**Kick-off: folding camera quadcopter**

We are to develop a small folding camera drone for travellers and families who want steady aerial pictures without carrying a case. The customer is a camera retail group selling it under its own label. It compares our price and its returns every spring, so repairs must be simple. This is a middle-priced product: cost counts, but poor pictures would cost us more. Plan for 500,000 a year.

**What it must do**
- Weigh 249 g at take-off, ready to fly, to stay below the 250 g class.
- Hover for 30 minutes in still air.
- Lift at least twice its weight at full power, to hold its place in wind.
- Fold, blades fitted, into 160 × 100 × 70 mm.
- Open and fold by hand, and stay open in flight.
- Take 12-megapixel pictures. The camera must turn, relative to the aircraft, at least 100° down, 30° up, 30° either way in roll and 15° either way in yaw.
- Stand on flat ground with the camera clear.
- Send live pictures 1 km in the open on the 2.4 and 5.8 GHz bands.

**Use and interfaces**
- Dry weather, 0 to 40 °C.
- The owner changes the battery without tools, pulling with no more than 10 N, and changes blades with a small screwdriver. Our workshop changes a broken arm.
- It accepts a micro-USB B plug (socket mouth 6.9 × 1.85 mm) for charging and a microSD card (11 × 15 × 1 mm).
- The battery must pass the UN 38.3 transport tests.

**Our works**

We are a plastics and small-metalware maker with hand assembly. Our moulds do not reliably fill an edge thinner than 0.35 mm. Mould faces that pass each other for more than 3 mm must lean by 3°.

---

**What 249 g and half an hour demand**

Each rotor carries 249 / 4 = 62 g, or 0.61 N, in hover, and must reach twice that. Energy comes first, because the cells are the heaviest pieces.

Two 18650 cells give 7.2 V × 2.4 Ah = 17.3 Wh for 90 g. For 30 minutes to an empty pack the whole aircraft may therefore draw 34 W; with a tenth of the charge kept for landing, only 0.9 × 17.3 / 0.5 = 31 W. A third cell adds 45 g and breaks the mass limit. One cell saves 45 g, but leaves 8.6 Wh against about 27 W: 19 minutes, even to an empty pack. Two it is.

**Rotors as large as the spacing allows**

A large, slow rotor needs less power. At 118 mm across, the ideal hover power is about 3 W a rotor, 12 W in all. If 42% survives blade and motor losses, that becomes 28 W. With 6 W for electronics the total is 34 W, an estimate still to be tested, and 3 W more than the landing reserve allows. At 90 mm the same sum gives 43 W and only 24 minutes to an empty pack.

The motors stand 125 mm apart fore and aft, which leaves 7 mm between the discs. The front rotors run above the head. The rear ones sit 24 mm lower and lean 4° outward, which lifts their inner blade tips by 4 mm over the body's shoulders.

**Folding on two levels**

Open, the rotors span about 290 mm, so the arms must fold. If all four swung in one plane, the front and rear arms would cross on each side. I let the front arms swing 114° rearward about vertical pins, high on the body. The rear arms turn 180° down and forward about level axes, skewed 28° in plan, and lie underneath. The rear pair folds first.

Rigid two-blade propellers parked fore and aft would reach 98 mm each way from the middle: 196 mm, against 160. So each blade swings on its own shoulder screw, 5 mm from the shaft, and spinning pulls it straight. Folded, the aircraft measures about 136 × 90 × 60 mm.

**Keeping the arms open**

A friction hinge loosens with wear, and a lock needs another action from the owner. Sprung face cams pull each arm to either end of its fold. Their grooves lie 8° past the stops, so the spring still presses there.

- Front: 19 N × tan 35° × 2.7 mm = 36 N mm, before friction, against an estimated 23 N mm of motor reaction and drag.
- Rear: 24 N × tan 35° × 3.55 mm = 60 N mm, against 7 N mm of the arm's own weight. Thrust presses this arm against its stop.

The rear motor also tilts the arm in its seat: 1.45 N × 40.6 mm from the pivot's head = 59 N mm at full thrust. The spring holds 24 N × 4 mm = 96 N mm through the pivot's head, 1.6 times the load. A 16 N spring would hold 64 N mm, a margin of only 8%, so I accept half as much force again in folding. Past 96 N mm the arm rocks by about 1°, 0.2 mm over 11.8 mm, before its knuckle meets the stop ring.

The cams are acetal, greased, and slide in glass-filled nylon.

**Direct-drive rotors**

Hover at 9,000 rpm needs about 5 mN m a motor, and full thrust at 14,000 rpm about 12. The bought outer-rotor motor, at 2,400 rpm/V, gives 4 mN m per ampere, so 3.5 A yields 14. It is rated for 7 continuously and 13 at peak. Gears would add mass and noise for nothing.

The shaft runs in two 2 × 4 × 2 mm bearings, 5.8 mm between centres, in a die-cast aluminium base. Both seats are turned in one chucking, so they line up.

The blades are glass-filled nylon. At full speed each pulls outward with about 50 N, which the steel shoulder screw carries: its seat's 74 MPa of preload exceeds the 45 MPa that the pull takes off one edge. The trailing edge is 0.35 mm, the thinnest our moulds fill.

**A camera hung in rubber**

The three rotations each get a small direct-drive motor; geared servos would put backlash into the picture. Pan sits on top, roll behind and tilt beside the camera. Stops lie at ±20°, ±35°, and 110° down to 35° up.

Each motor is rated at 0.6 mN m and peaks at 1.2. If the 17 g gimbal balances within 2 mm of an axis, gravity asks 0.017 × 9.81 × 2 = 0.33 mN m. Cable drag comes on top and must be tested.

Four silicone mounts carry the gimbal. I expect it to swing at 30 to 70 Hz, below the rotors' 150 Hz in hover. The links are glass-filled PBT, which takes up little moisture, so bonded bearing and motor seats keep their size.

**Battery, boards and heat**

The pack slides in from the tail, through a tunnel in the middle of the frame. At full thrust the aircraft draws an estimated 14 A, against the cells' 15 A and just 14 A for the contacts' two 7 A blades a pole. That margin isn't shown: the draw must be measured, and limited further if the contacts run hot. The pack has its own protector, fuse and closed case of flame-retardant PC-ABS. A sprung leaf latches it and should let go when lifted with about 5 N. A hinged door covers it.

The motor board lies over the tunnel, with the pack's contacts under its rear edge and the motor leads at its sides. The satellite receiver sits above, under the top cover. The main board lies in the belly facing down, so its processor and radio heat a ribbed 0.5 mm aluminium sheet over the belly vents. The two radio aerials stand in the front legs, away from the boards.

**Thin shells from our moulds**

At 500,000 a year, moulds pay for every rigid plastic piece. The frame and body covers are PC-ABS, with 1.2 mm main walls in the frame and 1 mm in the covers. The arms are 30% glass-filled nylon, with walls of about 0.9 mm; their natural frequency has yet to be worked out against the rotors' 150 to 233 Hz. Long shut-off faces lean 3°, so the arches over the battery taper and the deck has windows below them for the mould's steel.

**Leads that must survive the folds**

The front motor leads and the aerial's coaxial lead pass behind the hinge pin, with slack. The rear leads run through the hollow pivot, on the axis, where folding only twists them. Camera signals travel in sixteen loose 0.2 mm coaxial leads, which slide over each other as the gimbal turns. How many folds and turns they all last is to be tested.

**Building and mending it**

Motors, arms and gimbal are built on the bench. The arms go onto the frame, then the motor board and main board, the gimbal, heat sink and belly cover. The top cover hooks in at the nose and takes four screws from below. Battery, door and blades come last.

Two screws free a pair of blades. An arm is changed whole, but its three motor leads are soldered to the motor board, so that is workshop work.

**Against the brief**

The model has neither the 2.8 Ah cells nor the lighter shells that must make room for them.

- 249 g: not shown. The estimate with the 2.4 Ah cells is just 249 g, with no reserve. The 2.8 Ah cells that the landing reserve needs add 2 to 4 g, which makes 251 to 253 g: a miss until the shells save it. Which walls can give up those 4 g has to be worked out, and every shell needs weighing from the first mouldings.
- 30 minutes: missed. 17.3 / 34 = 30.5 minutes to an empty pack, but the controller lands the aircraft by itself when a tenth of the charge is left, after 0.9 × 30.5 = 27 minutes. 2.8 Ah cells, also good for 15 A, must supply the reserve once the shells are lighter: 0.9 × 7.2 × 2.8 / 34 = 0.53 h, or 32 minutes. The 34 W are to be tested.
- Twice its weight: 4 × 148 / 249 = 2.4 by estimate. At 14,000 rpm the motor needs 5.8 V before winding losses, so a nearly empty pack must be tested.
- Folded size: met, about 136 × 90 × 60 mm against 160 × 100 × 70.
- Folding by hand and staying open: met by calculation. Folding takes 60 N mm / 57 mm, about 1 N, at the rear motor before friction, and less at the front. The front hinge holds 36 N mm against 23; at full thrust the rear hinge holds 1.6 times its load.
- Camera: met, with a 12-megapixel module and 110° down, 35° up, 35° roll and 20° yaw, against 100°, 30°, 30° and 15°. How steady the pictures are must be tested in flight.
- Standing clear: not shown. On hard flat ground with roll level the camera sweeps 13.4 mm round an axis 16 mm up, leaving 2.6 mm. At full roll less than 1 mm is left, and the mounts sag by about 0.3 mm. The tolerances of legs and hinges have yet to be taken off that; if they use it up, legs and feet must grow. Grass will touch it: the customer must say whether hard ground is enough.
- Battery by hand: no tool; the 5 N lift at the latch and the pull, which must also free six contacts, are to be tested.
- Blades by screwdriver, arms in the workshop: met.
- USB and card: the openings for both are at the tail under the door; the fit in the main board's sockets is to be tested.
- 1 km link, 0 to 40 °C and UN 38.3: to be tested. The vents are open, so this is a dry-weather aircraft.
- Price: not costed.

design.py (build123d, millimetres) builds the pieces and their assembly, and ends with product, the parts list, where each made piece names the folder of its shop programs. Its other words: bodies: what moves as one, the first standing still; joins: how the copies of a body hold; joints: a tree, each at 0 in the pose drawn; stops: copies that meet at the end of a range; followers: pushed along until they touch; springs: their two ends; order: each copy with the way it comes from, and how far; show: about six seconds of the product at work; limbs: a latch, tab or flap that bends as part of its piece; yearly: how many are made in a year; spec: the ratings, loads, sizes and flows of such a product; drives: what moves each axis; tools: tool points with their payload; balances: it walks, flies, swims or balances; harnesses: wires and cables with their ends, holds and runs, cut to length. Part 1 of 3:

FILE: design.py
"""Folding 249 g camera quadcopter. The nose points to -y, the aircraft's left is +x, the origin lies under the middle of the rotors."""
from functools import cache
from math import atan2, cos, degrees, hypot, radians, sin, tan

from build123d import *


WALL = 1  # shells
FRAME_WALL = 1.2
SKIN = 0.8  # nylon covers and gimbal links
PLAY = 0.2
SEAM = 0.1
GLUE = 0.04
INNER_R = 0.6  # inside corners between walls
SHUT_OFF = 3  # lean of the edges along which a mould's halves shut on each other
GATE_ROOM = 0.6  # for the stub of a gate
PILOT, CLEAR, HEAD_ROOM, BOSS = 1.25, 1.8, 3.4, 3.6  # for 1.6 mm thread-forming screws
CUT = Mode.SUBTRACT

# Fuselage. Outlines are the left half, as (x, y, corner radius).
HEAD_PLAN = [(0, -81.6, 150), (17.6, -80, 4), (29.8, -68, 3), (31.5, -50, 200), (32.2, -27, 3)]
NECK, NECK_SEAM = (21, -17.5), -18.1
TRUNK_HALF, TRUNK_DRAFT, BELLY_EDGE = 21.5, 2.5, 2.6
BAY_FRONT, TAIL_Y = -69.5, 50
TRUNK_PLAN = [(TRUNK_HALF, BAY_FRONT, 11), (TRUNK_HALF, 47.8, 4), (0, 51.4, 95)]
WING_PLAN = [(18, 13, 0), (32.3, 25, 3), (32.3, 37.5, 3), (20.9, 47.6, 0), (18, 47.6, 0)]
BELLY_SEAM, WAIST_SEAM, HEAD_SEAM, NOSE_SEAM = 10, 24.5, 38, 41.8
LIP_Y, LIP_Z, BELLY_RISE = -42.5, 2.9, 1.7
BAY_SIDE = [(LIP_Y, 0, 0), (LIP_Y, 14, 4), (-56, 28, 0), (-75, 28, 0), (-75, 0, 0)]  # (y, z)
BAY_ARCH = (15.5, -71.2, 10)  # half width, front and corner radius of the opening in the chin
CHEEK_BLEND = 5
CHIN = ((0, -80.5, 36.8), (0, -0.49, -0.87))  # a point and the outward normal of each facet under the head
CHEEK = ((31.5, -30, 28.3), (0.57, -0.13, -0.81))
# The back from nose to tail: y, z, lean of the row, fall at the crease, slope outside the crease, half width.
BACK = [(-86, 42.5, 0, 0.3, 0.1, 35), (-68, 45.9, 0, 0.6, 0.15, 35), (-50, 47.8, 0, 0.7, 0.22, 35), (-30, 48.6, 0, 0.7, 0.25, 35),
        (-10, 48.1, 0, 0.7, 0.3, 30), (8, 46.9, 0, 0.7, 0.36, 26), (24, 45.4, 4, 0.8, 0.44, 24), (34.5, 44.2, 10, 0.8, 0.48, 24),
        (40.4, 42.7, 26, 0.9, 0.5, 24), (44.4, 39.2, 54, 1.1, 0.5, 24), (47.2, 32.5, 73, 1.2, 0.45, 24), (49.3, 22, 84, 1.4, 0.3, 24), (TAIL_Y, 10, 90, 1.5, 0.25, 24)]
CREASE_X, SHOULDER, CANOPY_DRAFT = 16, 1.3, 2
WING_EDGE_Z, WING_SLOPE, SHELF_Z = 28, 14, 22.8
EYE_AT = (24.4, -73.3, 37.1)
EYE = [(-5, 3.2, 1), (-5, -0.4, 1), (1, -3.8, 1), (3.8, -2.4, 1), (3.8, 3.2, 1)]
EYE_RIM = [(-6.4, 3.6, 1.2), (-6.4, -0.3, 1.2), (1.2, -4.4, 1.2), (5.2, -2.6, 1.2), (5.2, 3.6, 1.2)]
TAIL_VENT = (23.5, 35, 11, 1.8)  # y, z, length, height
COVER_SCREWS = [(25, -46, 37), (23.9, 39.2, 23)]  # x, y, top of the tower
NOSE_CLIP = (5, -79.2, 40.9)  # half width, edge and underside of the ledge under which the top cover hooks
RIM_TABS = [(11, 16, -90, -75, NOSE_SEAM), (25, 40, -64, -56, HEAD_SEAM)]  # x and y ranges, seam

# Belly
HATCH_Y, HATCH_CORNER = -31.5, 4
NOTCH_HALF, BAY_BACK = 8.2, -35
VENT_YS, VENT_LENGTH, VENT_WIDTH = (-14, -2.5, 9), 26, 3.6
SIDE_VENT_YS, SIDE_VENT_Z = (-10.5, 4.5), 7.6
SENSOR_Y, SENSOR_PITCH = 23.5, 7.2
BUTTON_AT, BUTTON_SIZE = (10, -22.4), (10, 7)
LIGHT_XS = (2.2, -0.8, -3.8, -6.8)
STATUS_Y, STATUS_SIZE = 43.4, (11.5, 5)
FOOT_X, FOOT_Y = 15.4, 45.5
USB_X, CARD_X = 8, -6
PORT_RECESS = (13.2, 7.1, 48.5)  # half width, lower edge, floor; a fingertip gets under the door and at the card there
PLUNGER, BUTTON_SWING = 4.35, 2.8  # a stroke of 0.7: 0.55 to the top of the switch, which stands 1.6 high, and its travel of 0.15
CLIP_X, CLIP_YS = 19.25, (-22, 10.5)

# Inside the fuselage
PCB = 0.8
DECK_Z = 12.5
TUNNEL_FRONT, TUNNEL_HALF, TUNNEL_ROOF = -27.5, 19.75, 33.4
ARCH = [(19.8, DECK_Z - WALL), (19.7, 22.9), (19.56, 24.5), (19.22, 26), (18.4, 28), (16.4, 30.9), (13, TUNNEL_ROOF)]  # (x, z) inside
ARCH_HALF, BRIDGE_SPREAD = 2.05, (TUNNEL_ROOF - DECK_Z + WALL) * tan(radians(SHUT_OFF))  # the steel under each bridge widens so much on its way down to the deck
HOOP_Y, HOOP_TOP, HOOP_LEAD = 37.6, 38.8, 0.7
RAILS = [(20.38, -0.5, 4.5, 25.7), (20.38, 12.9, 15.3, 25.7), (22.1, 22.9, 24.9, 24.4)]  # back, from, to, top: they guide the pack, keep it off the link flex and back the top cover's rim
MAIN_Z = 10
MAIN_PLAN = [(17.9, -30.5, 1.5), (17.9, 14, 1), (17, 15.6, 1), (17, 37, 1), (17.9, 39, 1), (17.9, 45.2, 1), (12.7, 47.1, 1), (10.4, 47.4, 1)]
SINK_SCREWS = [(16, -16.6), (-16, -16.6), (-16, 12.6)]
BELLY_SCREW = (FOOT_X, 42.6)
CANS = [(0, -8.8, 27, 20), (-1.5, 10, 24, 15)]  # x, y, width, length
CAN_WALL, CHIP_PAD = 0.15, (4, -10.5, 15, 6, 0.75)  # x, y, width, length, thickness; the chips squeeze it to 0.57
PAD_FREE = 0.4  # the outer pads, before the heat sink squeezes them
CAN_HEIGHT, PAD, SINK_PLATE, FIN_HEIGHT, FIN_PITCH, FINS = 1.6, 0.3, 0.5, 0.8, 3.6, 8
FIN_Y, FIN_CREST, SINK_HALF = -16, (22.5, 0.7), 17.6
SINK_PLAN = [(SINK_HALF, -19.6, 0), (SINK_HALF, 19, 2), (13, 27, 3), (12.5, 36.5, 2), (-12.5, 36.5, 2), (-SINK_HALF, 29, 3), (-SINK_HALF, -19.6, 0)]
SINK_FOOT, SINK_RISE, SINK_SLIT, SINK_NOTCH = (3.2, 4), 60, 0.8, (-3.7, 4.8)  # width and length of a foot, slope of its leg, gap beside it, ends of its notch from the screw
ESC_Z = 36.7
ESC_PLAN = [(16.5, 5.5, 1), (16.5, 32.5, 0.6), (13.5, 32.5, 0.6), (13.5, 36.3, 1)]
ESC_SCREW, MID_SCREW, NAV_SCREW = (10.6, 33.3), (0, 8.6), (14.8, -8.5)
NAV_SEAT = ESC_Z + PCB
NAV_Z = NAV_SEAT + WALL + 3.4
NAV_PLAN = [(9.5, -24.5, 1), (9.5, -20, 1), (16, -20, 2), (16, -13, 1), (12, -11.5, 1), (12, -5.5, 1), (16, -4, 1), (16, 3, 2)]
NAV_DAMPERS = [(s * 13.3, y) for s in (1, -1) for y in (-17.2, 0.2)]
PATCH_Y, PATCH = -8, 18
DAMPER_NECK, DAMPER_FLANGE = 2.2, 0.45
# In silicone of 30 Shore A the gimbal swings at 30 to 70 Hz and the gyroscope at 25 to 80 Hz; the rotors run at 150 Hz and more.
GIMBAL_WAIST, NAV_WAIST = 1.3, 1

# Sockets and solder pads
LINK_Y, LINK_X = 19.1, 13
FRONT_SOCKET_Y, GIMBAL_FLEX_X, NAV_FLEX_X, CAMERA_PLUG = -26.5, 6.5, -3.6, (-12.9, -24)
NAV_SOCKET_Y, GIMBAL_SOCKET_Y = -21, -37.6
AERIAL_SOCKETS = [(15.2, -21.7), (14.6, -27.2)]
PHASE_X, PHASE_YS, PHASE_PITCH = 14.8, (9.4, 28.8), 2
GIMBAL_PADS = [(-7.6, -42.6), (3.1, -48.6), (-3.1, -48.6)]  # pan, roll, tilt
TAP_Z = 7.6
LINK_NETS = ["VBAT"] * 4 + ["MOTOR_TX", "MOTOR_RX", "DRIVES_ON", "SCL", "SDA"] + ["GND"] * 4  # the nets of each flat cable are in the order of the main board's pins
NAV_NETS = ["+3V3", "GNSS_TX", "GNSS_RX", "NAV_SCL", "NAV_SDA", "GND"]
GIMBAL_NETS = ["VGIMBAL", "VGIMBAL", "GIMBAL_TX", "GIMBAL_RX", "GYRO_SCL", "GYRO_SDA", "GND", "GND"]
VIDEO_NETS = [f"CSI_{lane}_{pole}" for lane in ("D0", "CLK", "D1") for pole in "PN"]  # MIPI CSI-2: two lanes of 1.5 Gbit/s for 1.25 Gbit/s of video
CAMERA_NETS = [net for row in zip(["GND", *VIDEO_NETS, "GND"], ["+3V3"] * 3 + ["CAM_SCL", "CAM_SDA", "GYRO_SCL", "GYRO_SDA", "GND"]) for net in row]
PACK_NETS = ["VBAT", "VBAT", "SCL", "SDA", "GND", "GND"]
GIMBAL_AXES = ("PAN", "ROLL", "TILT")
DRIVE_NETS = [[f"{axis}_U", f"{axis}_V", f"{axis}_W", "GND", f"{axis}_SIN", f"{axis}_COS", "+3V3"] for axis in GIMBAL_AXES]

# Battery
CELL_D, CELL_LENGTH, CELL_RIM, CELL_X, CELL_FRONT = 18.4, 65, 63.8, 9.3, -26
PACK_R, PACK_BACK = CELL_X + WALL, 43  # 0.2 of play on these cells, which are 18.4 across at most
PACK_Z = DECK_Z + SEAM + PACK_R
STRAP, STRAP_WIDTH, TAB_TOE, LINER = 0.3, 6, 3.3, 0.25
TAIL_X, TAIL_LENGTH, TAIL_SLOT = 13.4, 2.2, (1, 7)  # the cell tabs' tails stand through plated slots of the board
TAIL_BACK = TAIL_X + TAIL_SLOT[0] / 2 - GLUE - CELL_X
CELL_BACK = CELL_FRONT + CELL_LENGTH
GAUGE_Y = CELL_BACK + STRAP + LINER
GAUGE_PLAN = [(15.5, -6, 2), (15.5, 6, 2), (6.8, 6, 0.6), (6.8, 13.2, 0.6)]  # (x, z) about the pack's middle
LINER_PLAN = [(TAIL_X - 0.7, -6, 1), (TAIL_X - 0.7, 6, 1), (6.8, 6, 0.6), (6.8, 10.4, 0.6)]
TAP_HOLE, CELL_RING = 3, (7.2, 17.8)
BLADE_PITCH, CONTACT_Z, SOCKET_FRONT = 2, 34.8, 36.6
PACK_NOSE = (1.2, 1.8)  # lead-in, across and along
# The latch is a leaf across the pack's back, outside the closed case: 6 N/mm, so it lets go at about 5 N; the lid's grip is its stop.
LATCH_ROOT, LATCH_HALF, LATCH_Y, LATCH_Z = -11.6, 4, (44, 47.6), (12.9, 14.6)
BARB_X, BARB_BACK, LATCH_LIFT, LATCH_SWING = (1.2, 3.8), 46.2, 1.35, 5

# Battery door
DOOR_AXIS, DOOR_EYE_X, DOOR_EYE_R, DOOR_PIN, DOOR_PIN_X = (36.8, 41.9), (8.5, 12.5), 1.35, (1, 10), 6.6
DOOR_BORE = 0.99  # the coiled pins, 1.15 across when free, spring out in it; their drag in the eyes holds the door open against its 0.2 N mm
DOOR_LINE = [(34.7, 50), (34.7, 41), (41.5, 31), (44.4, 25), (44.4, 8)]  # (y, z)
DOOR_HALF, DOOR_OPEN = 20.9, 125
CATCH_X, CATCH_Y, CATCH_Z, CATCH_ROOT, CATCH_SWING, BEAD = (17.3, 18.9), 41.1, 13.5, 46.5, 6, 0.85
TONGUE, BEAD_HOLD, BEAD_ENTRY = 0.8, 60, 30  # the door opens with about 6 N and shuts with 4

# Arms
FRONT_MOTOR, REAR_MOTOR, REAR_CANT = (87.5, -62.5, 43), (84.7, 62.5, 19), 4
FRONT_HINGE, FRONT_FOLD = (26, -30), 114
REAR_HINGE, REAR_SWEEP, REAR_FOLD = (26, 28.5, 14.5), -27.7, 180
FRONT_REACH = hypot(FRONT_MOTOR[0] - FRONT_HINGE[0], FRONT_MOTOR[1] - FRONT_HINGE[1])
FRONT_SWEEP = degrees(atan2(FRONT_MOTOR[1] - FRONT_HINGE[1], FRONT_MOTOR[0] - FRONT_HINGE[0]))
ARM_FRONT, ARM_BACK = -4.3, 2.7
FRONT_BEAM = [(8.6, 30.8, 42.2), (20, 29.6, 43.2), (FRONT_REACH - 7.5, 31.7, 42.9)]  # along the arm, underside, top
ROOT_R, ROOT_Z = 4.1, (29.8, HEAD_SEAM - 0.05)  # the hinge spring holds the root up against the deck
POD_R, POD_BORE, POD_DEPTH, FRONT_POD_Z = 9.7, 8.8, 6.7, 32.5
LEG_TURN, LEG_IN, LEG_OUT = -19, 9.8, 14.5
LEG_POCKET = (2.4, 29.3, 8.4, 3.4)  # bottom, top, width at the top, depth
LEG_HOLLOW = 10.5  # depth of the pocket in the leg's top
SOLE_SLOT = (LEG_IN + 1.2, LEG_IN + 2.6, 1.8)  # from, to, half width
TOE_ROOM, TOE_HOOK = 0.3, 0.45  # the leg cover's toe stands over the sole, and its hook reaches into the slot; the lengths scatter by 0.24
KNUCKLE_R, KNUCKLE = 8, (1, 11.3)
# Rear arm across its hinge axis: distance, inner face, outer face, underside, top, edge radius.
REAR_BEAM = [(0, 3.4, 11.2, -7.8, 7.8, 3), (9, 3.9, 11.3, -7.4, 6, 2.4), (16.5, 4.7, 12.5, -7, 4.7, 1.7), (53, 28.7, 36.9, -7, 4.6, 1.5)]
REAR_STEP = (46, 49)
REAR_CHANNEL, REAR_WEB = (9.5, 51, -6.1, 3.7), 1.25  # from, to, floor, ceiling; the wall behind it

# Hinge cams
FLANGE_Z, FLANGE_SIZE, FLANGE_SCREW = (24.2, 26.2), (16.4, 6.4), 5.6
FLANGE_GATE = (3.6, 2, 0.8)  # place along the flange, width and height of the gate's pocket
CAM_FLAT, CAM_SLOPE, CAM_KEY = 0.4, 35, 1.2  # width of a ridge's crest, its flanks, width of the radial keys; the cams are greased
CAM_OVERRUN = 8  # each groove lies past its stop, so that the cam presses the arm against it
# Front: 19 N on the flanks hold 36 N mm, and about 65 with friction, against 23 N mm of motor reaction and drag.
FRONT_CAM_Z, FRONT_CAM_TOP, FRONT_CAM_R = 29.35, 30.35, 2.7
FRONT_KEYS = (5.4, 3.15, 4)  # diameter, radius over the keys, number
FRONT_RIDGE_TURN = (180 - FRONT_FOLD) / 2
FRONT_RIDGE_Z = FRONT_CAM_Z + FRONT_CAM_R * sin(radians(CAM_OVERRUN)) * tan(radians(CAM_SLOPE))
FRONT_SLIDER, HINGE_PIN, HINGE_PIN_HEAD, HINGE_PIN_COLLAR, HINGE_TOP = 2.3, 2, 3, (3.8, 0.6), HEAD_SEAM + 2.8
HINGE_BORE = HINGE_PIN + 0.12
FRONT_SPRING = dict(wire=0.7, outer=5.2, active_coils=2.5, free_length=6.8, fitted_length=ROOT_Z[1] - WALL - FRONT_RIDGE_Z - FRONT_SLIDER)
# Rear: 24 N on the flanks hold 60 N mm against the arm's own 7 N mm; thrust bears on the stop.
RING_HALF, RING_R, RING_RELIEF, RING_MIDDLE, STOP_TAB, RING_SPIGOT, RING_COLLAR = 0.8, 7.8, 6.2, 150, 30, 10.6, 3
REAR_CAM_S, REAR_NOSE, REAR_LIFT, REAR_SLIDER, REAR_HUB_R = 3.3, 1.2, 0.75, 4.7, 4.4
REAR_KEYS = (8.9, 5.3, 6)
TRACK_R = 3.55  # between the inner and the outer track: with one for each nose, the cam overruns both ends of half a turn
TRACK_SHIFT = TRACK_R * sin(radians(CAM_OVERRUN))
SPRING_SEAT = -3.4
REAR_SPRING = dict(wire=0.75, outer=7, active_coils=2, free_length=8.35, fitted_length=4.7)
PIVOT_D, PIVOT_BORE, PIVOT_END, PIVOT_FLARE = 5.2, 3.3, 8.1, 0.45
PIVOT_HEAD, PIVOT_SLOT = (8, 0.8), (2, 7)  # diameter and height; width and floor
PIVOT_MOUTH = (4.2, 3.2)  # diameter and end of the wider bore, from the head to short of the cross screw
ROOT_SCREW_S, ROOT_SCREW_LENGTH = 5.5, 5  # a cross pin in shear through the whole wall, 360 N; it is seated with only 0.03 N m, and its patch locks it

# Rotor motors, from the top of the arm
BELL_D, BELL_Z, BELL_BORE = 18, (0.4, 7), 17
BASE_Z, BASE_SCREW_R, TUBE_D, TUBE_TOP, TUBE_WAIST = (-3.6, -1.4), 6, 6, 4.2, 3.4
STATOR_D, STATOR_Z, TEETH, POLES = 14.6, (0.6, 3.4), 9, 12
BEARING = (2, 4, 2)  # 672ZZ
BEARING_SEAT = BEARING[1] - 0.01
CAP_Z, CAP_HUB, SHAFT_END = 4.5, 2.8, -5
SHIM = (2.05, 2.8, 0.15)
CLIP_SEAT = BASE_Z[0] - SHIM[2]
CLIP_GROOVE = (1.5, 0.5)  # for a DIN 6799 1.5 clip
BLADE_PIVOT, HUB_D, HUB_HEIGHT, SHOULDER_D, SHOULDER_LENGTH = 5, 5.9, 4.6, 3.3, 3.1
BLADE_HEAD = 4.2
BLADE_BOSS = (3.8, 0.6)  # the shoulder's seat: 74 MPa of preload, and 45 more at its edge from the blade's 51 N
THREAD_RELIEF = (2.1, 0.5)
BLADE_RECESS = (2, 0.5, 0.9)
BLADE_SCREW = [(0, -3), (1, -3), (1, 0), (SHOULDER_D / 2, 0), (SHOULDER_D / 2, SHOULDER_LENGTH), (BLADE_HEAD / 2, SHOULDER_LENGTH),
               (BLADE_HEAD / 2, 4), (BLADE_HEAD / 2 - 0.2, 4.2), (0, 4.2)]  # M2
# Blade: distance from the pivot, leading edge (y, z), trailing edge (y, z), thickness.
BLADE = [(1.6, (1.8, 3.1), (-1.8, 2.3), 1.8), (5, (3.1, 3.7), (-3.3, 1.7), 1.3), (11, (5.1, 4.4), (-7.1, 0.6), 1.15), (18, (5.8, 4.6), (-8.8, 0.4), 1.05),
         (28, (5.7, 4.6), (-8.2, 1.1), 1), (40, (5.2, 4.6), (-5.6, 2.4), 0.95), (49, (4.6, 4.4), (-2.9, 3.2), 0.9), (53.8, (3.7, 4.3), (-1.2, 3.6), 0.9)]
BLADE_SWING = (-118, 130)  # until it meets the other blade
BLADE_NOSE, BLADE_CROWN = [(0.15, 0.42), (0.6, 0.8)], (0.3, 0.45)  # distance from the leading edge and thickness; shares of the chord at full thickness
BLADE_TAIL = [(1.3, 0.82), (0.65, 0.66), (0, 0.35)]  # distance from the trailing edge and thickness; a longer taper would not fill
ROTOR_ANGLES = (66, 8, -18, 29)  # front left, front right, rear left, rear right

# Gimbal
TILT_AT, PAN_Y = (0, -64.5, 16), -57.5
CAMERA_FRONT = [(0, 22, 18, 4), (5, 21.5, 16.8, 4), (9, 19.8, 14.3, 3.6), (12, 17.8, 11.8, 3.1)]  # from the tilt axis, width, height, radius
CAMERA_BACK = [(0, 22, 18, 4), (4, 21.7, 16.2, 3.8), (7, 21, 11.8, 3.2), (8.6, 20, 7, 2.4)]
WINDOW, LENS_X = (16.4, 10.4, 0.5), 2.8
SENSOR_BOARD = (11.4, 12)
EAR_R, EAR_X = 6.8, (11.3, 15.7)
YOKE_BAR, YOKE_HALF = (10, 14.2), 5.4
DRIVE_FLANGE, DRIVE_PILOT, DRIVE_D, DRIVE_Z, DRIVE_BORE = 11.6, 10.6, 10, (1.3, 4.5), 2.4  # gimbal motors
ROLL_SEAT_Y, PAN_BACK_Y, PAN_CUP_Z, CARRIER_Z = -45.6, -42.2, 29.2, 37
TILT_BEARING = (3, 6, 2)  # MR63
MOUNTS, MOUNT_RIB_X, MOUNT_GAP = [(-72.7, 39.1), (-38, 9)], NOTCH_HALF, 2.6  # (y, z) of the rubber mounts
MOUNT_EAR_X = MOUNT_RIB_X + FRAME_WALL + MOUNT_GAP
GIMBAL_BOARD_Z, GIMBAL_SCREW = 39.2, (8.6, -47.8)
GIMBAL_PLAN = [(11.5, -50.2, 1.5), (11.5, -34, 1.5)]
PAN_RANGE, ROLL_RANGE, TILT_RANGE = 20, 35, (-110, 35)  # each ends on a stop, where the controller finds its zero
PAN_BAR, PAN_PEG = 3.7, (2, 8.5)  # half width; diameter and distance along the bar
ROLL_RIB, ROLL_LUG = 1.6, (1.4, 8.6)  # width; width and reach
TILT_PIN, TILT_PIN_R, TILT_PIN_X = (1.5, 4), 5, 10.3

FRONT_ARM_AT = Location((*FRONT_HINGE, 0), (0, 0, FRONT_SWEEP))
LEG_AT = Location((FRONT_REACH, 0, 0), (0, 0, LEG_TURN))
REAR_ARM_AT = Location(REAR_HINGE, (0, 0, REAR_SWEEP))
REAR_AXIS = Plane(REAR_ARM_AT * Location(Plane.YZ))
FRONT_SEAT = Location(FRONT_MOTOR, (0, 0, FRONT_SWEEP))
REAR_SEAT = Pos(REAR_MOTOR) * Rot(0, REAR_CANT, 0) * Rot(0, 0, -REAR_SWEEP)
BELLY = Plane(Location((0, 0, LIP_Z - LIP_Y * tan(radians(BELLY_RISE))), (BELLY_RISE, 0, 0)))
EYE_ALONG = (Vector(*HEAD_PLAN[2][:2]) - Vector(*HEAD_PLAN[1][:2])).normalized()
EYE_PLANE = Plane(EYE_AT, EYE_ALONG, EYE_ALONG.cross(Vector(0, 0, 1)) - Vector(0, 0, tan(radians(1))))


def slope(angle):
    return tan(radians(angle))


def polar(radius, angle):
    return radius * cos(radians(angle)), radius * sin(radians(angle))


def whole(half):
    """An outline from its left half."""
    return [*half, *[(-p[0], *p[1:]) for p in reversed(half) if p[0]]]


def rect(x0, x1, y0, y1, radius=0):
    return [(x0, y0, radius), (x1, y0, radius), (x1, y1, radius), (x0, y1, radius)]


def centred(width, height, radius=0, at=(0, 0)):
    return rect(at[0] - width / 2, at[0] + width / 2, at[1] - height / 2, at[1] + height / 2, radius)


def strip(a, b, width):
    """The outline of a rib from a to b."""
    side = (Vector(*b) - Vector(*a)).normalized().cross(Vector(0, 0, width / 2))
    return [(p[0] + s * side.X, p[1] + s * side.Y) for p, s in ((a, 1), (b, 1), (b, -1), (a, -1))]


def hexagon(flats, turn=0):
    return [polar(flats / 2 / cos(radians(30)), turn + 60 * k) for k in range(6)]


def keyed(keys, start, end, play=0):
    """A round slider with radial keys, or with play its bore."""
    d, reach, count = keys
    with BuildPart() as feature:
        add(post((0, 0), d + play, start, end, 0.6))
        with PolarLocations(0, count):
            add(pad(rect(d / 2 - 0.5, reach, -CAM_KEY / 2, CAM_KEY / 2), start, end, 0.6, inset=-play / 2))
    return feature.part


def sector(radius, start, end):
    return [(0, 0), *[polar(radius, start + (end - start) * k / 4) for k in range(5)]]


def outline(points, inset=0):
    """A face inside a polygon of (x, y) or (x, y, corner radius), with its edges moved in by inset."""
    corners = [Vector(*p[:2]) for p in points]
    if sum(a.cross(b).Z for a, b in zip(corners, corners[1:] + corners[:1])) < 0:
        return outline(points[::-1], inset)
    bends = []
    for k, corner in enumerate(corners):
        u, v = (corner - corners[k - 1]).normalized(), (corners[(k + 1) % len(corners)] - corner).normalized()
        turn = atan2(u.cross(v).Z, u.dot(v))
        corner = corner + Vector(0, 0, 1).cross(u + v) * (inset / (1 + u.dot(v)))
        radius = max(points[k][2] - (inset if turn > 0 else -inset), 0.2) if any(points[k][2:]) else 0
        run = radius * tan(abs(turn) / 2)
        bends.append([corner - u * run, corner + (v - u).normalized() * (hypot(radius, run) - radius), corner + v * run] if radius else [corner])
    edges = []
    for before, bend in zip(bends[-1:] + bends, bends):
        edges += [Edge.make_line(before[-1], bend[0]), *([Edge.make_three_point_arc(*bend)] if bend[1:] else [])]
    return Face(Wire(edges))


def pad(points, start, end, draft=0, plane=Plane.XY, inset=0):
    """An outline extruded from start to end along the plane's normal; it narrows on the way by the draft angle."""
    with BuildPart() as feature:
        first = plane.offset(start) * outline(points, inset)
        if draft:
            loft([first, plane.offset(end) * outline(points, inset + abs(end - start) * slope(draft))], ruled=True)
        else:
            extrude(first, amount=end - start, dir=plane.z_dir)
    return feature.part


def post(at, d, start, end, draft=0, plane=Plane.XY):
    """A round boss or hole, d across at start."""
    far = d / 2 - abs(end - start) * slope(draft)
    foot = Plane(plane.from_local_coords((*at, start)), plane.x_dir, plane.z_dir * (1 if end > start else -1))
    return Solid.make_cone(d / 2, far, abs(end - start), foot) if draft else Solid.make_cylinder(d / 2, abs(end - start), foot)


def turned(profile):
    """A profile of (radius, z) or (radius, z, corner radius), revolved about z."""
    with BuildPart() as feature:
        revolve(Plane.XZ * outline(profile), Axis.Z)
    return feature.part


def even(rows, count):
    """Rows of sizes at even steps along their first two columns, on curves that never overshoot the given rows."""
    steps = [hypot(b[0] - a[0], b[1] - a[1]) for a, b in zip(rows, rows[1:])]
    rates = [[(v - u) / h for u, v in zip(a, b)] for a, b, h in zip(rows, rows[1:], steps)]
    slopes = [rates[0], *([2 * p * q / (p + q) if p * q > 0 else 0 for p, q in zip(a, b)] for a, b in zip(rates, rates[1:])), rates[-1]]
    for i in range(count):
        s, k = i * sum(steps) / (count - 1), 0
        while k < len(steps) - 1 and s > steps[k]:
            s, k = s - steps[k], k + 1
        t, h = s / steps[k], steps[k]
        yield [(1 + 2 * t) * (1 - t) ** 2 * a + t * (1 - t) ** 2 * h * p + t * t * (3 - 2 * t) * b + t * t * (t - 1) * h * q for a, b, p, q in zip(rows[k], rows[k + 1], slopes[k], slopes[k + 1])]


def flipped(shape):
    return shape.mirror(Plane.YZ)


def both(*shapes):
    return [s for shape in shapes for s in (shape, flipped(shape))]


def pair(at):
    return [at, (-at[0], *at[1:])]


def twins(place):
    """A place on the left, and its like on the right."""
    left = Plane(place) if isinstance(place, Location) else place
    return [Location(left), Location(Plane(*[(-v.X, v.Y, v.Z) for v in (left.origin, left.x_dir, left.z_dir)]))]


def other_hand(part):
    with BuildPart() as piece:
        add(part)
        mirror(about=Plane.XZ, mode=Mode.REPLACE)
    return piece.part


ALONG_Y = Plane.XZ  # sketches in (x, z); depths count toward the nose


# ---------------------------------------------------------------- fuselage

@cache
def head(inset=0):
    """The wide head under the top cover, with its chin and cheeks."""
    with BuildPart() as form:
        add(pad(whole([*HEAD_PLAN, NECK]), NOSE_SEAM + inset, 18, 1, inset=inset - (NOSE_SEAM - EYE_AT[2]) * slope(1)))
        facets = [Plane(CHIN[0], z_dir=CHIN[1]), *[Plane(at, z_dir=normal) for at, normal in zip(pair(CHEEK[0]), pair(CHEEK[1]))]]
        for facet in facets:
            split(bisect_by=facet.offset(-inset), keep=Keep.BOTTOM)
        if inset in (0, FRAME_WALL):
            creases = [e for e in form.edges() if any(abs(f.to_local_coords(e @ 0.5).Z + inset) < 0.001 for f in facets)]
            fillet([e for e in creases if (e @ 0.5).Z > 18.1 and (e @ 0.5).Y < NECK[1] - 1 - inset], INNER_R if inset else 1.2)
    return form.part


@cache
def trunk(inset=0, top=WAIST_SEAM):
    """The narrow lower body, from the gimbal bay to the tail."""
    with BuildPart() as form:
        add(pad(whole(TRUNK_PLAN), top, 0, TRUNK_DRAFT, inset=inset - (top - WAIST_SEAM) * slope(TRUNK_DRAFT)))
        split(bisect_by=BELLY.offset(inset), keep=Keep.TOP)
        fillet(form.faces().sort_by(Axis.Z)[0].edges(), BELLY_EDGE - inset)
    return form.part


@cache
def canopy(inset=0):
    """The top cover and the door as one body: a crowned back with two creases, on drafted sides."""
    rows = []
    for y, z, lean, fall, steep, half in even(BACK, 30):
        xs = [0, 8, CREASE_X - 2, CREASE_X - 0.5, CREASE_X + 0.8, CREASE_X + 2.5, (CREASE_X + 2.5 + half) / 2, half]
        drops = [(x, inset * 1.04 + (fall * (x / CREASE_X) ** 2 if x < CREASE_X else fall + steep * (x - CREASE_X))) for x in xs]
        drops = [(-x, d) for x, d in drops[:0:-1]] + drops
        steps = [*xs[:6], 22, 26]
        rows.append(Wire([Edge.make_spline([Vector(x, y - d * sin(radians(lean)), z - d * cos(radians(lean))) for x, d in drops], parameters=[26 - s for s in steps[:0:-1]] + [26 + s for s in steps])]))
    sides = pad(whole([*HEAD_PLAN, (*NECK, 3), (NECK[0], 20, 100), (19.4, 54, 0)]), DECK_Z + PLAY - inset, 52, CANOPY_DRAFT,
                inset=inset - (HEAD_SEAM - DECK_Z - PLAY + inset) * slope(CANOPY_DRAFT))
    with BuildPart() as form:
        add(min(sides.solid().split(Shell.make_loft(rows).face(), Keep.ALL), key=lambda s: s.center().Z))
        back = max(form.faces(), key=lambda f: f.bounding_box().max.Z)
        fillet([e for e in back.edges() if (e @ 0.5).Z > DECK_Z + 1], max(SHOULDER - inset, 0.5))
    return form.part


@cache
def wing_roof(inset=0):
    """The top cover's shoulder over the left rear hinge."""
    with BuildPart() as form:
        add(pad(WING_PLAN, WAIST_SEAM - inset, 34, CANOPY_DRAFT, inset=inset))
        split(bisect_by=Plane((WING_PLAN[1][0], 0, WING_EDGE_Z), z_dir=(slope(WING_SLOPE), 0, 1)).offset(-inset), keep=Keep.BOTTOM)
        fillet([e for e in form.edges() if (e @ 0.5).X > 22 and min((e @ 0).Z, (e @ 1).Z) > WAIST_SEAM + 1], INNER_R if inset else 0.9)
    return form.part


@cache
def haunch(inset=0):
    """The frame's swelling behind the left rear hinge seat."""
    profile = [(-12, 10 + 2 * inset), (-12, -8), (10.4, -8, 8.5), (11.2, 10 + 2 * inset)]
    with BuildPart() as form:
        extrude(REAR_AXIS.offset(-RING_HALF) * outline(profile, inset), amount=17, dir=Vector(*WING_PLAN[3][:2]) - Vector(*WING_PLAN[2][:2]))
        split(bisect_by=Plane.YZ.offset(19.2 - inset), keep=Keep.TOP)
        split(bisect_by=ALONG_Y.offset(inset - WING_PLAN[3][1]), keep=Keep.TOP)
        if inset:
            split(bisect_by=Plane(REAR_AXIS.offset(-RING_HALF - inset - 0.1).location * Rot(0.6, 0, 0)), keep=Keep.BOTTOM)
            split(bisect_by=Plane.XY.offset(DECK_Z - WALL + inset), keep=Keep.TOP)
    return form.part


def behind_door(gap):
    """All that lies behind the door's seam."""
    return pad([*[(y - gap, z) for y, z in DOOR_LINE], (60, DOOR_LINE[-1][1]), (60, DOOR_LINE[0][1])], -DOOR_HALF, DOOR_HALF, plane=Plane.YZ)


def overhead():
    """Plan of what bridges the battery tunnel on the left: bracket, strut and rear seat; the deck is open under each"""
    return [rect(NAV_SCREW[0] - 2, TUNNEL_HALF, NAV_SCREW[1] - ARCH_HALF, NAV_SCREW[1] + ARCH_HALF), strip(NAV_SCREW, MID_SCREW, 2.2),
            centred(4, 4, at=MID_SCREW), rect(ESC_SCREW[0] - 2, ESC_SCREW[0] + 2, ESC_SCREW[1] - 2, HOOP_Y)]


def hinge_slot():
    """Plan of the room in which the left front arm's root swings; its two straight sides are the stops."""
    shut = Rot(0, 0, FRONT_FOLD)
    corners = [Pos(-9, ARM_FRONT), Pos(20, ARM_FRONT), Pos(20, 20), shut * Pos(20, ARM_BACK), shut * Pos(8.8, ARM_BACK), shut * Pos(8.3, 9)]
    return [tuple((FRONT_ARM_AT * c).position)[:2] for c in corners]


def neck_step():
    """What lies behind the frame's edge, where its seam steps down from the head to the waist."""
    return pad(rect(-25, 25, NECK_SEAM, 0), WAIST_SEAM, 45, -SHUT_OFF)


def hinge_housing():
    """Floor, stop wall, post and ribbed deck of the left front hinge."""
    x, y = FRONT_HINGE
    inner, floor = 20.7, ROOT_Z[0] - PLAY
    deck = [(inner, -33.4), (30.3, -38.5), (30.5, -27.5, 2), (inner, -18.8)]
    with BuildPart() as housing:
        add(pad(rect(inner - 0.2, 33, -39.8, -18), 20, floor, 1))
        add(pad([(inner, -33.5), (32, -39.5), (32, -18), (inner, -18)], floor - 1, HEAD_SEAM, 0.6))
        add(head(WALL / 2), mode=Mode.INTERSECT)
        add(neck_step(), mode=CUT)
        add(pad(centred(FLANGE_SIZE[1] + 3, FLANGE_SIZE[0] + 3, 4.6, FRONT_HINGE), floor - 0.5, FLANGE_Z[0] + 0.8, 4))
        add(pad(deck, HEAD_SEAM, HINGE_TOP, 1, inset=0.1))
        add(pad(deck, HEAD_SEAM + 3, HEAD_SEAM + 1.25, 1, inset=1.4), mode=CUT)
        add([pad(strip(a, b, FRAME_WALL), HINGE_TOP, HEAD_SEAM + 0.5, -1) for a, b in (((inner + 0.5, y), (30, y)), ((x, -35.8), (x, -24)))])
        add(post(FRONT_HINGE, 4.2, HEAD_SEAM + 0.5, HINGE_TOP, 1))
    return housing.part


def lattice_deck():
    """The battery's floor"""
    windows = [rect(-18.8, 18.8, -9, 10.6, 1), *[centred(3.4, 5.4, 0.8, (0, y)) for y in (-23, -16, 17, 24)], rect(-5, 5, 29, 40, 1),
               *[p for half in (rect(3.4, 18.8, -26, -17.5, 1), rect(3.4, 12.5, 14, 27, 1), rect(14.2, 23, 15.4, HOOP_Y, 0)) for p in (half, [(-x, y, r) for x, y, r in half])]]
    with BuildPart() as deck:
        add(pad(rect(-22, 22, TUNNEL_FRONT - 0.5, 52), BELLY_SEAM - 0.5, DECK_Z))
        add(trunk(WALL / 2), mode=Mode.INTERSECT)
        add([pad(w, 9, 13) for w in windows], mode=CUT)
        add(both(*[pad(w, 9, 13, inset=-BRIDGE_SPREAD - SEAM) for w in overhead()]), mode=CUT)
        add(both(*[pad(rect(CLIP_X - 1.4, CLIP_X + SEAM, y - 2.3, y + 2.3), 11, 13) for y in CLIP_YS]), mode=CUT)
        add(pad(rect(BARB_X[0] - 0.6, BARB_X[1] + 0.6, BARB_BACK - 2.6, BARB_BACK + SEAM), 11, 13), mode=CUT)
    return deck.part


def mount_rib(y, z, foot):
    """A rib with a closed eye, through which one of the gimbal's rubber mounts is pulled"""
    with BuildPart() as rib:
        add(pad(rect(MOUNT_RIB_X, MOUNT_RIB_X + FRAME_WALL, y - 2.3, y + 2.3), z + 2.2, foot, -0.6))
        add(post((y, z), DAMPER_NECK, 7, 11, plane=Plane.YZ), mode=CUT)
    return rib.part


def tunnel_mouth():
    """The opening of the rear hoop, (x, z)"""
    return whole([(TUNNEL_HALF, DECK_Z + 0.07, 5), (TUNNEL_HALF, TUNNEL_ROOF, PACK_R), (8.3, TUNNEL_ROOF, 0), (8.3, HOOP_TOP - 1.3, 0)])


def hoop_lead():
    """The flare that leads the pack into the hoop"""
    return pad(rect(-TUNNEL_HALF, TUNNEL_HALF, DECK_Z + HOOP_LEAD + 0.4, TUNNEL_ROOF, PACK_R - 0.5), HOOP_LEAD - HOOP_Y - 1.45, -HOOP_Y - 1.6, -45, ALONG_Y, 0.1)


def port_recess(inset=0):
    """The sunk panel round the two ports"""
    half, low, floor = PORT_RECESS
    return pad(rect(-half, half, low, 20, 1.2), inset - floor, -55, -3, ALONG_Y, -inset)


def catch_bead(y, z, height):
    """The beads on the deck and on the door's tongues, which click past each other, (y, z)"""
    crest = 0.15 if height > 0 else -0.15
    return [(y - crest - height / slope(BEAD_HOLD), z), (y - crest, z + height), (y + crest, z + height), (y + crest + height / slope(BEAD_ENTRY), z)]


def hinge_socket():
    """The keyed pocket for the left stop ring and the hole for the pivot; both open sideways"""
    def seen_sideways(t, z, s):
        return tuple(REAR_AXIS.from_local_coords((t, z, s)))[1:]

    corners = [seen_sideways(t, z, SPRING_SEAT if t > 0 else -RING_HALF) for t, z in hexagon(RING_SPIGOT + 0.06)]
    with BuildPart() as socket:
        add(pad(corners, 17, 40, plane=Plane.YZ))
        split(bisect_by=REAR_AXIS.offset(SPRING_SEAT), keep=Keep.TOP)
        add(post(seen_sideways(0, 0, SPRING_SEAT - WALL / 2), PIVOT_D + 0.15, 17, 40, plane=Plane.YZ))
        split(bisect_by=REAR_AXIS.offset(SPRING_SEAT - WALL - SEAM), keep=Keep.TOP)
    return socket.part


def pivot_way():
    """Section of the room through which the rear pivot's head comes from inside"""
    r = PIVOT_HEAD[0] / 2 + PLAY
    return rect(-r, r, -5, r)


def eye():
    """The bevelled opening of the left nose vent."""
    with BuildPart() as opening:
        loft([EYE_PLANE.offset(-FRAME_WALL - 0.05) * outline(EYE), EYE_PLANE.offset(0.1) * outline(EYE_RIM)])
    return opening.part


def hatch(top, inset):
    """The frame's opening for the bottom cover and the main board."""
    return pad(whole([(TRUNK_HALF, HATCH_Y - inset - 0.6), *TRUNK_PLAN[1:]]), top, 0, -0.6, inset=inset + (WAIST_SEAM - top) * slope(TRUNK_DRAFT))


def belly_side(gap):
    """The bottom cover's outline from the side, with its round front corner"""
    seam = BELLY_SEAM - gap / 2
    return pad([(HATCH_Y + gap, -1), (HATCH_Y + gap, seam, HATCH_CORNER), (60, seam), (60, -1)], -40, 40, plane=Plane.YZ)


def cheek_blend():
    """The hollow blend from the left cheek into the trunk's side."""
    cheek, flank = Plane(CHEEK[0], z_dir=CHEEK[1]), Plane((TRUNK_HALF, 0, WAIST_SEAM), z_dir=(1, 0, -slope(TRUNK_DRAFT)))
    crease = cheek & flank
    across = Plane(crease & ALONG_Y.offset(2.6 - NECK[1]), flank.z_dir, flank.z_dir.cross(-cheek.z_dir))
    outward = across.to_local_coords(across.origin + across.z_dir.cross(cheek.z_dir) * CHEEK_BLEND * 0.6)
    return pad([(0, -CHEEK_BLEND * 0.6), (0, 0, CHEEK_BLEND), (outward.X, outward.Y), (-0.6, 0.6)], 0, 40, plane=across, inset=0.02)


def frame_shell():
    with BuildPart() as shell:
        add([trunk(), *both(cheek_blend())])
        add(pad(BAY_SIDE, -30, 30, plane=Plane.YZ), mode=CUT)
        add(head())
        add([*both(haunch(), pad(WING_PLAN[:3] + [(29.5, 39.9), (18, 30)], WAIST_SEAM, SHELF_Z, 2))])
        add([head(FRAME_WALL), trunk(FRAME_WALL, 45), *both(haunch(WALL)), pad(whole([BAY_ARCH, (BAY_ARCH[0], -50)]), 34, 25, 1)], mode=CUT)
        add([pad([(-67.5, 45), (-66.8, HEAD_SEAM, 1), (0, HEAD_SEAM), (0, 45)], -40, 40, plane=Plane.YZ),
             pad(whole([(19, DOOR_LINE[-1][0] - 0.4), (19, 44.2), (25, 46.6), (25, 60)]), DECK_Z, 30, -0.6),
             neck_step(), *both(eye())], mode=CUT)
    return shell.part


def nose_notch():
    """The room under the nose's ledge"""
    half, y, z = NOSE_CLIP
    return pad(rect(-half - PLAY, half + PLAY, y - 0.7, y + 3), HOOP_TOP + PLAY, z)


def nose_hook():
    """The top cover's clip, (y, z)"""
    _, y, z = NOSE_CLIP
    return [(y - 0.9, 50), (y - 0.9, NOSE_SEAM + SEAM), (y + 0.05, NOSE_SEAM + SEAM), (y + 0.05, z - 0.05), (y - 0.5, z - 0.05), (y - 0.5, z - 0.3), (y + 0.2, z - 1.5), (y + 0.95, z - 1.5), (y + 1.1, 50)]


def tunnel_bridges():
    """Hoop, arches and struts over the battery, with the bosses for two boards"""
    hoop = whole([(22.5, DECK_Z - WALL), (22.3, 22.5), (21.6, 22.9), (21.5, 28), (19.5, 28.6), (19.1, 33), (12.5, HOOP_TOP)])
    arch = [*ARCH, (13, 34.4), (16.6, 34.4), (16.6, 32.6), (20.25, 28.5), (20.44, WAIST_SEAM - 0.05), (21, WAIST_SEAM - 0.05), (20.5, DECK_Z - WALL)]
    bosses = [(MID_SCREW, ESC_Z), *[(at, ESC_Z) for at in pair(ESC_SCREW)], *[(at, NAV_SEAT) for at in pair(NAV_SCREW)]]
    with BuildPart() as bridges:
        add(pad(hoop, -30, -45, plane=ALONG_Y) & pad(rect(-25, 25, HOOP_Y - 0.3, HOOP_Y + 1.55), DECK_Z - WALL, 40, 0.6))
        add([pad(tunnel_mouth(), -30, -45, plane=ALONG_Y), hoop_lead()], mode=CUT)
        add(both(pad(arch, 0, 20, plane=ALONG_Y) & pad(centred(20, 2 * (ARCH_HALF + BRIDGE_SPREAD), at=NAV_SCREW), DECK_Z - WALL, 40, SHUT_OFF), *[pad(overhead()[k], TUNNEL_ROOF, TUNNEL_ROOF + 1.4, 1) for k in (1, 3)]))
        add([post(at, BOSS + 0.1, TUNNEL_ROOF, top, 1) for at, top in bosses])
        add([post(at, PILOT + 0.05, top, 28, 0.6) for at, top in bosses], mode=CUT)
    return bridges.part


def eye_shut_offs():
    """Two grooves, one from below and one from above, in which the mould's halves pass each other to form the left rear eye"""
    (y, z), middle, r = MOUNTS[1], MOUNT_RIB_X + FRAME_WALL / 2, DAMPER_NECK / 2 + 0.02
    return [pad(rect(middle - 2, middle, y - r, y + r), z, 0, -SHUT_OFF), pad(rect(middle, middle + 2, y - r, y + r), z, z + 3, -SHUT_OFF)]


def lip_notch():
    """The walls round the notch in the belly's front lip, which carry the gimbal's rear mounts."""
    with BuildPart() as walls:
        add(pad(rect(-NOTCH_HALF - 1.6, NOTCH_HALF + 1.6, LIP_Y + 0.2, BAY_BACK + 0.5), LIP_Z + 0.6, 6.8, 0.6))
        add([*both(mount_rib(*MOUNTS[1], 6.5)), pad(rect(-22, 22, BAY_BACK, BAY_BACK + 1.5), 3, 17, 0.6) & trunk(WALL / 2)])
        add(pad(rect(-15, 15, BAY_BACK - 1, BAY_BACK + 2), 11.4, 30, -3), mode=CUT)
    return walls.part

@cache
def make_frame():
    back = Plane(REAR_AXIS.offset(SPRING_SEAT - WALL).location * Rot(0.6, 0, 0))
    socket = pad([(-8.7, -7.5), (7.6, -7.5), (7.4, 1.4), (4.4, 6.4), (-5, 6.4), (-8.5, 0.4)], WALL - SPRING_SEAT - RING_HALF - 0.4, 0, plane=back)
    pack_room = both(post((CELL_X, PACK_Z), 2 * (PACK_R + PLAY), -PACK_BACK, -TUNNEL_FRONT, plane=ALONG_Y))
    with BuildPart() as frame:
        add([frame_shell(), lattice_deck()])
        add([*both(hinge_housing()), lip_notch(), pad(rect(-NOSE_CLIP[0], NOSE_CLIP[0], NOSE_CLIP[1] - FRAME_WALL, NOSE_CLIP[1]), EYE_AT[2], NOSE_SEAM) - nose_notch()])
        bay_wall = frame.faces().sort_by_distance((0, BAY_BACK + 1.5, BELLY_SEAM))[0]
        fillet([e for e in bay_wall.edges() if min((e @ 0).Z, (e @ 1).Z) < BELLY_SEAM], INNER_R)
        # Bridges, door beads, bulkhead, rails, rear hinge sockets, screw towers and front gimbal mounts
        add([tunnel_bridges(), *both(pad(catch_bead(CATCH_Y + 0.65, DECK_Z - 0.1, BEAD), *CATCH_X, plane=Plane.YZ)),
             *[pad(rect(*span, TUNNEL_FRONT - 1.55, TUNNEL_FRONT + 0.03), DECK_Z - WALL, 28.5, 0.6) & trunk(WALL / 2, 45) for span in ((-22, -15), (-4.8, 4.8), (15, 22))],
             *both(*[pad(rect(TUNNEL_HALF, *span), top, DECK_Z - WALL, -0.5) for *span, top in RAILS]),
             *both(socket & haunch(), pad(rect(18.45, 20.6, 22.9, 26.2), DECK_Z - WALL, 17.4, 1), mount_rib(*MOUNTS[0], 30) & head(WALL / 2)),
             *both(*[post((x, y), HEAD_ROOM + 2 * WALL, top, 8, -0.6) & (head(WALL / 2) if y < 0 else haunch(WALL / 2)) for x, y, top in COVER_SCREWS]),
             *both(pad(strip(COVER_SCREWS[1][:2], (27.5, 43.7), 4.8), COVER_SCREWS[1][2], 8, -0.6) & haunch(WALL / 2))])
        add(pad(rect(-25, 25, 15, 22.8), BELLY_SEAM, 0, -0.6), mode=CUT)
        add(hatch(BELLY_SEAM, -SEAM) & belly_side(-0.02), mode=CUT)
        with BuildPart(mode=CUT) as board_room:
            add(hatch(DECK_Z - WALL, FRAME_WALL + 0.1))
            fillet(board_room.faces().sort_by(Axis.Z)[-1].edges(), INNER_R)
        add([*both(post(BELLY_SCREW, 4.8, DECK_Z, MAIN_Z + PCB)), *[post(at, BOSS, MAIN_Z + PCB, DECK_Z + 2) - pack_room for at in SINK_SCREWS]])  # the main board's bosses
        add(port_recess(WALL) & trunk(WALL / 2) & pad(rect(-20, 20, 40, 55), BELLY_SEAM, DECK_Z - 0.5))
        add([port_recess(), pad(rect(-NOTCH_HALF + 0.1, NOTCH_HALF - 0.1, LIP_Y - 3, BAY_BACK - 0.1, 1), 7, 0, -1), *both(*eye_shut_offs()),
             *both(pad(rect(17, ARCH[1][0] + 0.02, *[NAV_SCREW[1] + s * (ARCH_HALF + BRIDGE_SPREAD + SEAM) for s in (-1, 1)]), 22, BELLY_SEAM, -0.6)),
             # Front hinges
             *both(pad(hinge_slot(), ROOT_Z[0] - PLAY, HEAD_SEAM), pad(centred(*FLANGE_SIZE[::-1], 3.1, FRONT_HINGE), FLANGE_Z[1], 18, -1, inset=-SEAM),
                   post(FRONT_HINGE, 2 * FRONT_KEYS[1] + 0.26, 26, 30, 0.6), post(FRONT_HINGE, HINGE_BORE, 37, 42),
                   *[post((FRONT_HINGE[0], FRONT_HINGE[1] + s * FLANGE_SCREW), PILOT, 26, 29.9) for s in (1, -1)]),
             # Rear hinges
             *both(hinge_socket(), pad(pivot_way(), 0, -13.8, plane=back)),
             # Screw holes
             *[post(at, PILOT, MAIN_Z, 15) for at in SINK_SCREWS], *both(post(BELLY_SCREW, CLEAR, MAIN_Z, 13), post(BELLY_SCREW, HEAD_ROOM, DECK_Z - 0.7, 13)),
             *[hole for x, y, top in COVER_SCREWS for hole in both(post((x, y), HEAD_ROOM, top - 1, 5, -0.6), post((x, y), CLEAR, top - 2, top + 1))]], mode=CUT)
    return frame.part


def door_eye():
    """The top cover's closed eye for the left door pin."""
    (y, z), r = DOOR_AXIS, DOOR_EYE_R
    with BuildPart() as lug:
        add(pad([(31.5, z + 1.8), (31.5, z + 1), (y - 1, z - r), (y + r, z - r, 1.2), (y + r, z + r, 1.2), (y - 1.2, z + r), (33.8, z + 1.6)], *DOOR_EYE_X, plane=Plane.YZ))
        add(post(DOOR_AXIS, DOOR_BORE, 0, 20, plane=Plane.YZ), mode=CUT)
    return lug.part


def cover_rim(lift=0):
    """The top cover's lower edge from the side, (y, z)."""
    step, lean = NECK_SEAM + PLAY + lift, (HEAD_SEAM - WAIST_SEAM) * slope(SHUT_OFF)
    return [(-95, NOSE_SEAM + SEAM + lift), (-67.1 + lift, NOSE_SEAM + SEAM + lift), (-66.6 + lift, HEAD_SEAM + SEAM + lift, 1), (step - lean, HEAD_SEAM + SEAM + lift),
            (step, WAIST_SEAM + SEAM + lift), (70, WAIST_SEAM + SEAM + lift)]


@cache
def make_top_cover():
    with BuildPart() as cover:
        add([canopy(), *both(wing_roof())])
        add([canopy(WALL), *both(wing_roof(WALL))], mode=CUT)
        add(pad([*cover_rim(), (70, 0), (-95, 0)], -40, 40, plane=Plane.YZ), mode=CUT)
        add(behind_door(0.5), mode=CUT)
        add(pad(centred(*TAIL_VENT[2:], 0.8, TAIL_VENT[:2]), -25, 25, plane=Plane.YZ), mode=CUT)
        add(Pos(0, *DOOR_AXIS) * Location(Plane.YZ) * turned([(0, -19), (2.5, -19), (2.87, -12.5), (3.16, -5), (3.16, 5), (2.87, 12.5), (2.5, 19), (0, 19)]), mode=CUT)  # room for the door's edge
        add(both(door_eye()))
        # Tabs locate the rim inside the head, and a clip holds the nose down
        plan = whole([*HEAD_PLAN, NECK])
        for *span, seam in RIM_TABS:
            lip = pad(plan, seam + 1, seam - 1.5, 1, inset=FRAME_WALL + 0.05) + pad(plan, seam + PLAY, 50, CANOPY_DRAFT, inset=0.8) - pad(plan, seam - 2, 50, 0.6, inset=FRAME_WALL + 1.1)
            add(both(lip & pad(rect(*span), seam - 2, 50, -0.6) & canopy(WALL / 2)))
        add(pad(nose_hook(), -9, 9, plane=Plane.YZ) & pad(rect(-NOSE_CLIP[0], NOSE_CLIP[0], -90, BAY_FRONT), HEAD_SEAM, 50, -0.6) & canopy(WALL / 2))
        for x, y, top in COVER_SCREWS:
            add(both(post((x, y), BOSS, top, 50, -0.6) & (canopy(WALL / 2) if y < 0 else wing_roof(WALL / 2) + post((x, y), 5, top, 26))))
            add(both(post((x, y), PILOT, top, top + 4.6)), mode=CUT)
    return cover.part


def belly_openings():
    """Vents, sensor windows, button, charge lights and status light"""
    return [*[pad(centred(VENT_LENGTH, VENT_WIDTH, 1.2, (0, y)), 2, -1, -3, BELLY) for y in VENT_YS],
            *[post((s * SENSOR_PITCH, SENSOR_Y), 6.6 if s else 4, -0.2, 2, 12, BELLY) for s in (-1, 0, 1)],
            pad(centred(*BUTTON_SIZE, 3.3, BUTTON_AT), -1, 2, plane=BELLY, inset=-PLAY),
            *[post((x, BUTTON_AT[1]), 1.3, -1, 2, plane=BELLY) for x in LIGHT_XS],
            pad(centred(*STATUS_SIZE, 1.5, (0, STATUS_Y)), -1, 2, plane=BELLY, inset=-0.05)]


@cache
def make_bottom_cover():
    with BuildPart() as cover:
        add(trunk())
        with BuildPart(mode=Mode.PRIVATE) as foot:
            loft([Plane.XY.offset(z) * outline(rect(FOOT_X - w / 2, FOOT_X + w / 2, y, FOOT_Y + 0.9 + z / 20, w / 2 - 0.2)) for z, y, w in ((0, 41.5, 2.2), (3.6, 37.5, 2.8), (6.6, 31, 4.6))])
            fillet(foot.faces().sort_by(Axis.Z)[0].edges(), 0.6)
        add(both(foot.part))
        add(trunk(WALL, 45), mode=CUT)
        add(port_recess(WALL) & trunk(WALL / 2))
        add(pad(rect(-14, 14, PORT_RECESS[2] - WALL, 55), PORT_RECESS[1] + 1.2, 3, -1) & trunk(WALL / 2))
        add(port_recess(), mode=CUT)
        add(belly_side(SEAM), mode=Mode.INTERSECT)
        # Dished ramps lead the air into the vents
        side = Plane(Location(BELLY) * Location(Plane.YZ))
        for lift, reach, mode in ((WALL, VENT_LENGTH / 2 + 0.4, Mode.ADD), (0, VENT_LENGTH / 2 - 0.6, CUT)):
            add([pad([(y + 1, lift - 0.1), (y + 1, lift + 0.6), (y + 8, lift - 0.1)], -reach, reach, plane=side) for y in VENT_YS], mode=mode)
            add(pad(centred(22.6, 8.2, 3.9, (0, SENSOR_Y)), lift - 0.5, lift + 0.3, plane=BELLY, inset=-lift), mode=mode)
        add(belly_openings(), mode=CUT)
        add([pad(centred(13.6, 1.5, 0.6, (y, SIDE_VENT_Z)), -25, 25, plane=Plane.YZ) for y in SIDE_VENT_YS], mode=CUT)
        # Mouths for a micro-USB B plug and a microSD card
        add([pad(centred(8.4, 6, 1, (USB_X, MAIN_Z)), -46.5, -52, plane=ALONG_Y), pad(centred(12, 3.8, 0.5, (CARD_X, MAIN_Z)), -46.5, -52, plane=ALONG_Y)], mode=CUT)
        # Clips and screw bosses
        clip = [(CLIP_X + x, z) for x, z in ((-1.1, 3), (1.75, 3), (1.75, BELLY_SEAM - 0.05), (0, BELLY_SEAM - 0.05), (0, DECK_Z + 0.05), (0.45, DECK_Z + 0.05), (0.45, DECK_Z + 0.35),
                                             (-0.15, DECK_Z + 1.4), (-0.92, DECK_Z + 1.4))]
        for y in CLIP_YS:
            add(both(pad(clip, -y - 3, -y + 3, plane=ALONG_Y) & pad(rect(17, 22, y - 2.1, y + 2.1), 3, 15, 1) & trunk(WALL / 2)))
        add(both(post(BELLY_SCREW, BOSS, MAIN_Z, 6, -1)))
        add(both(post(BELLY_SCREW, PILOT, MAIN_Z, 5.8, 0.6)), mode=CUT)
    return cover.part


@cache
def make_door():
    (y, z), r = DOOR_AXIS, DOOR_EYE_R
    with BuildPart() as door:
        add(canopy())
        add(behind_door(0), mode=Mode.INTERSECT)
        add(canopy(WALL), mode=CUT)
        add(both(pad([(y - r, z + 3), (y - r, z - r, 1.2), (y + 7, z - r), (y + 7, z + 3)], DOOR_PIN_X - 0.4, CATCH_X[0] - 0.2, plane=Plane.YZ) & canopy(WALL / 2 + 0.1)))
        add(both(pad(rect(DOOR_EYE_X[0] - PLAY, DOOR_EYE_X[1] + PLAY, 30, y + 2.7), 38, 45), pad(rect(0, 18, y + r + 0.3, 45), z - 2, z + 3) & canopy(WALL + 0.05)), mode=CUT)
        add(both(post(DOOR_AXIS, DOOR_BORE, 1, 25, plane=Plane.YZ)), mode=CUT)
        add(both(pad(rect(*CATCH_X, CATCH_Z, CATCH_Z + TONGUE), 1.75 - CATCH_Y, -TAIL_Y, -0.6, ALONG_Y) & canopy(WALL / 2), pad(catch_bead(CATCH_Y, CATCH_Z + 0.05, -BEAD), *CATCH_X, plane=Plane.YZ)))
    return door.part


@cache
def make_left_vent():
    with BuildPart() as vent:
        add(pad(EYE, 0, -WALL, inset=-0.5))
        with Locations(*[(1.62 * i + 0.81 * (j % 2) - 3.7, 2.3 - 1.4 * j) for j, row in enumerate((range(5), range(5), range(1, 5), range(2, 4))) for i in row]):
            Cylinder(0.35, 3, mode=CUT)
    return vent.part


def make_right_vent():
    return other_hand(make_left_vent())


def make_button():
    """The cap on a springy tongue; z = 0 is the belly's outside"""
    with BuildPart() as button:
        add(pad(centred(*BUTTON_SIZE, 3.3), 2.2, 0, 1))
        add([pad(rect(-17, 0, -6.2, -4.2), WALL + 0.05, 2.2), pad(rect(-2, 0, -5, -2), WALL + 0.05, 2.2), pad(rect(-21, -16, -7, -3.6, 0.6), WALL, 2.2)])
        add(post((0, 0), 1.8, 2.2, PLUNGER, 1))
    return button.part


def make_light_guide():
    """Four light pipes on a bar"""
    with BuildPart() as guide:
        add(pad(rect(LIGHT_XS[-1] - 1.5, LIGHT_XS[0] + 1.5, -1.4, 1.4, 0.6), WALL, WALL + 1))
        add([post((x, 0), 1.2, WALL, 0) for x in LIGHT_XS] + [post((x, 0), 1.5, WALL + 1, 5.2, 1) for x in LIGHT_XS])
    return guide.part


def make_status_lens():
    with BuildPart() as lens:
        add(pad(centred(*STATUS_SIZE, 1.5), -0.5, WALL))
        fillet(lens.faces().sort_by(Axis.Z)[0].edges(), 0.4)
        add(pad(rect(-4, 3, -5, 1), WALL, WALL + 1))
    return lens.part


# ---------------------------------------------------------------- arms and hinges

def motor_well(draft):
    """The room for a motor's base, with three pads and screw holes; z = 0 is the top of the arm"""
    floor = WALL - POD_DEPTH
    spots = [polar(BASE_SCREW_R, 120 * k) for k in range(3)]
    with BuildPart() as well:
        add(post((0, 0), 2 * (POD_BORE + 2 * slope(draft)), 2, floor, draft))
        for k in range(3):
            add(Rot(0, 0, 120 * k) * pad(rect(BASE_SCREW_R - 2.6, 13, -2.6, 2.6, 2.5), floor, BASE_Z[0], 5), mode=CUT)
        add([post(at, CLEAR, 0, -9) for at in spots] + [post(at, 3.5, BASE_Z[0] - 1.2, -9) for at in spots])
    return well.part
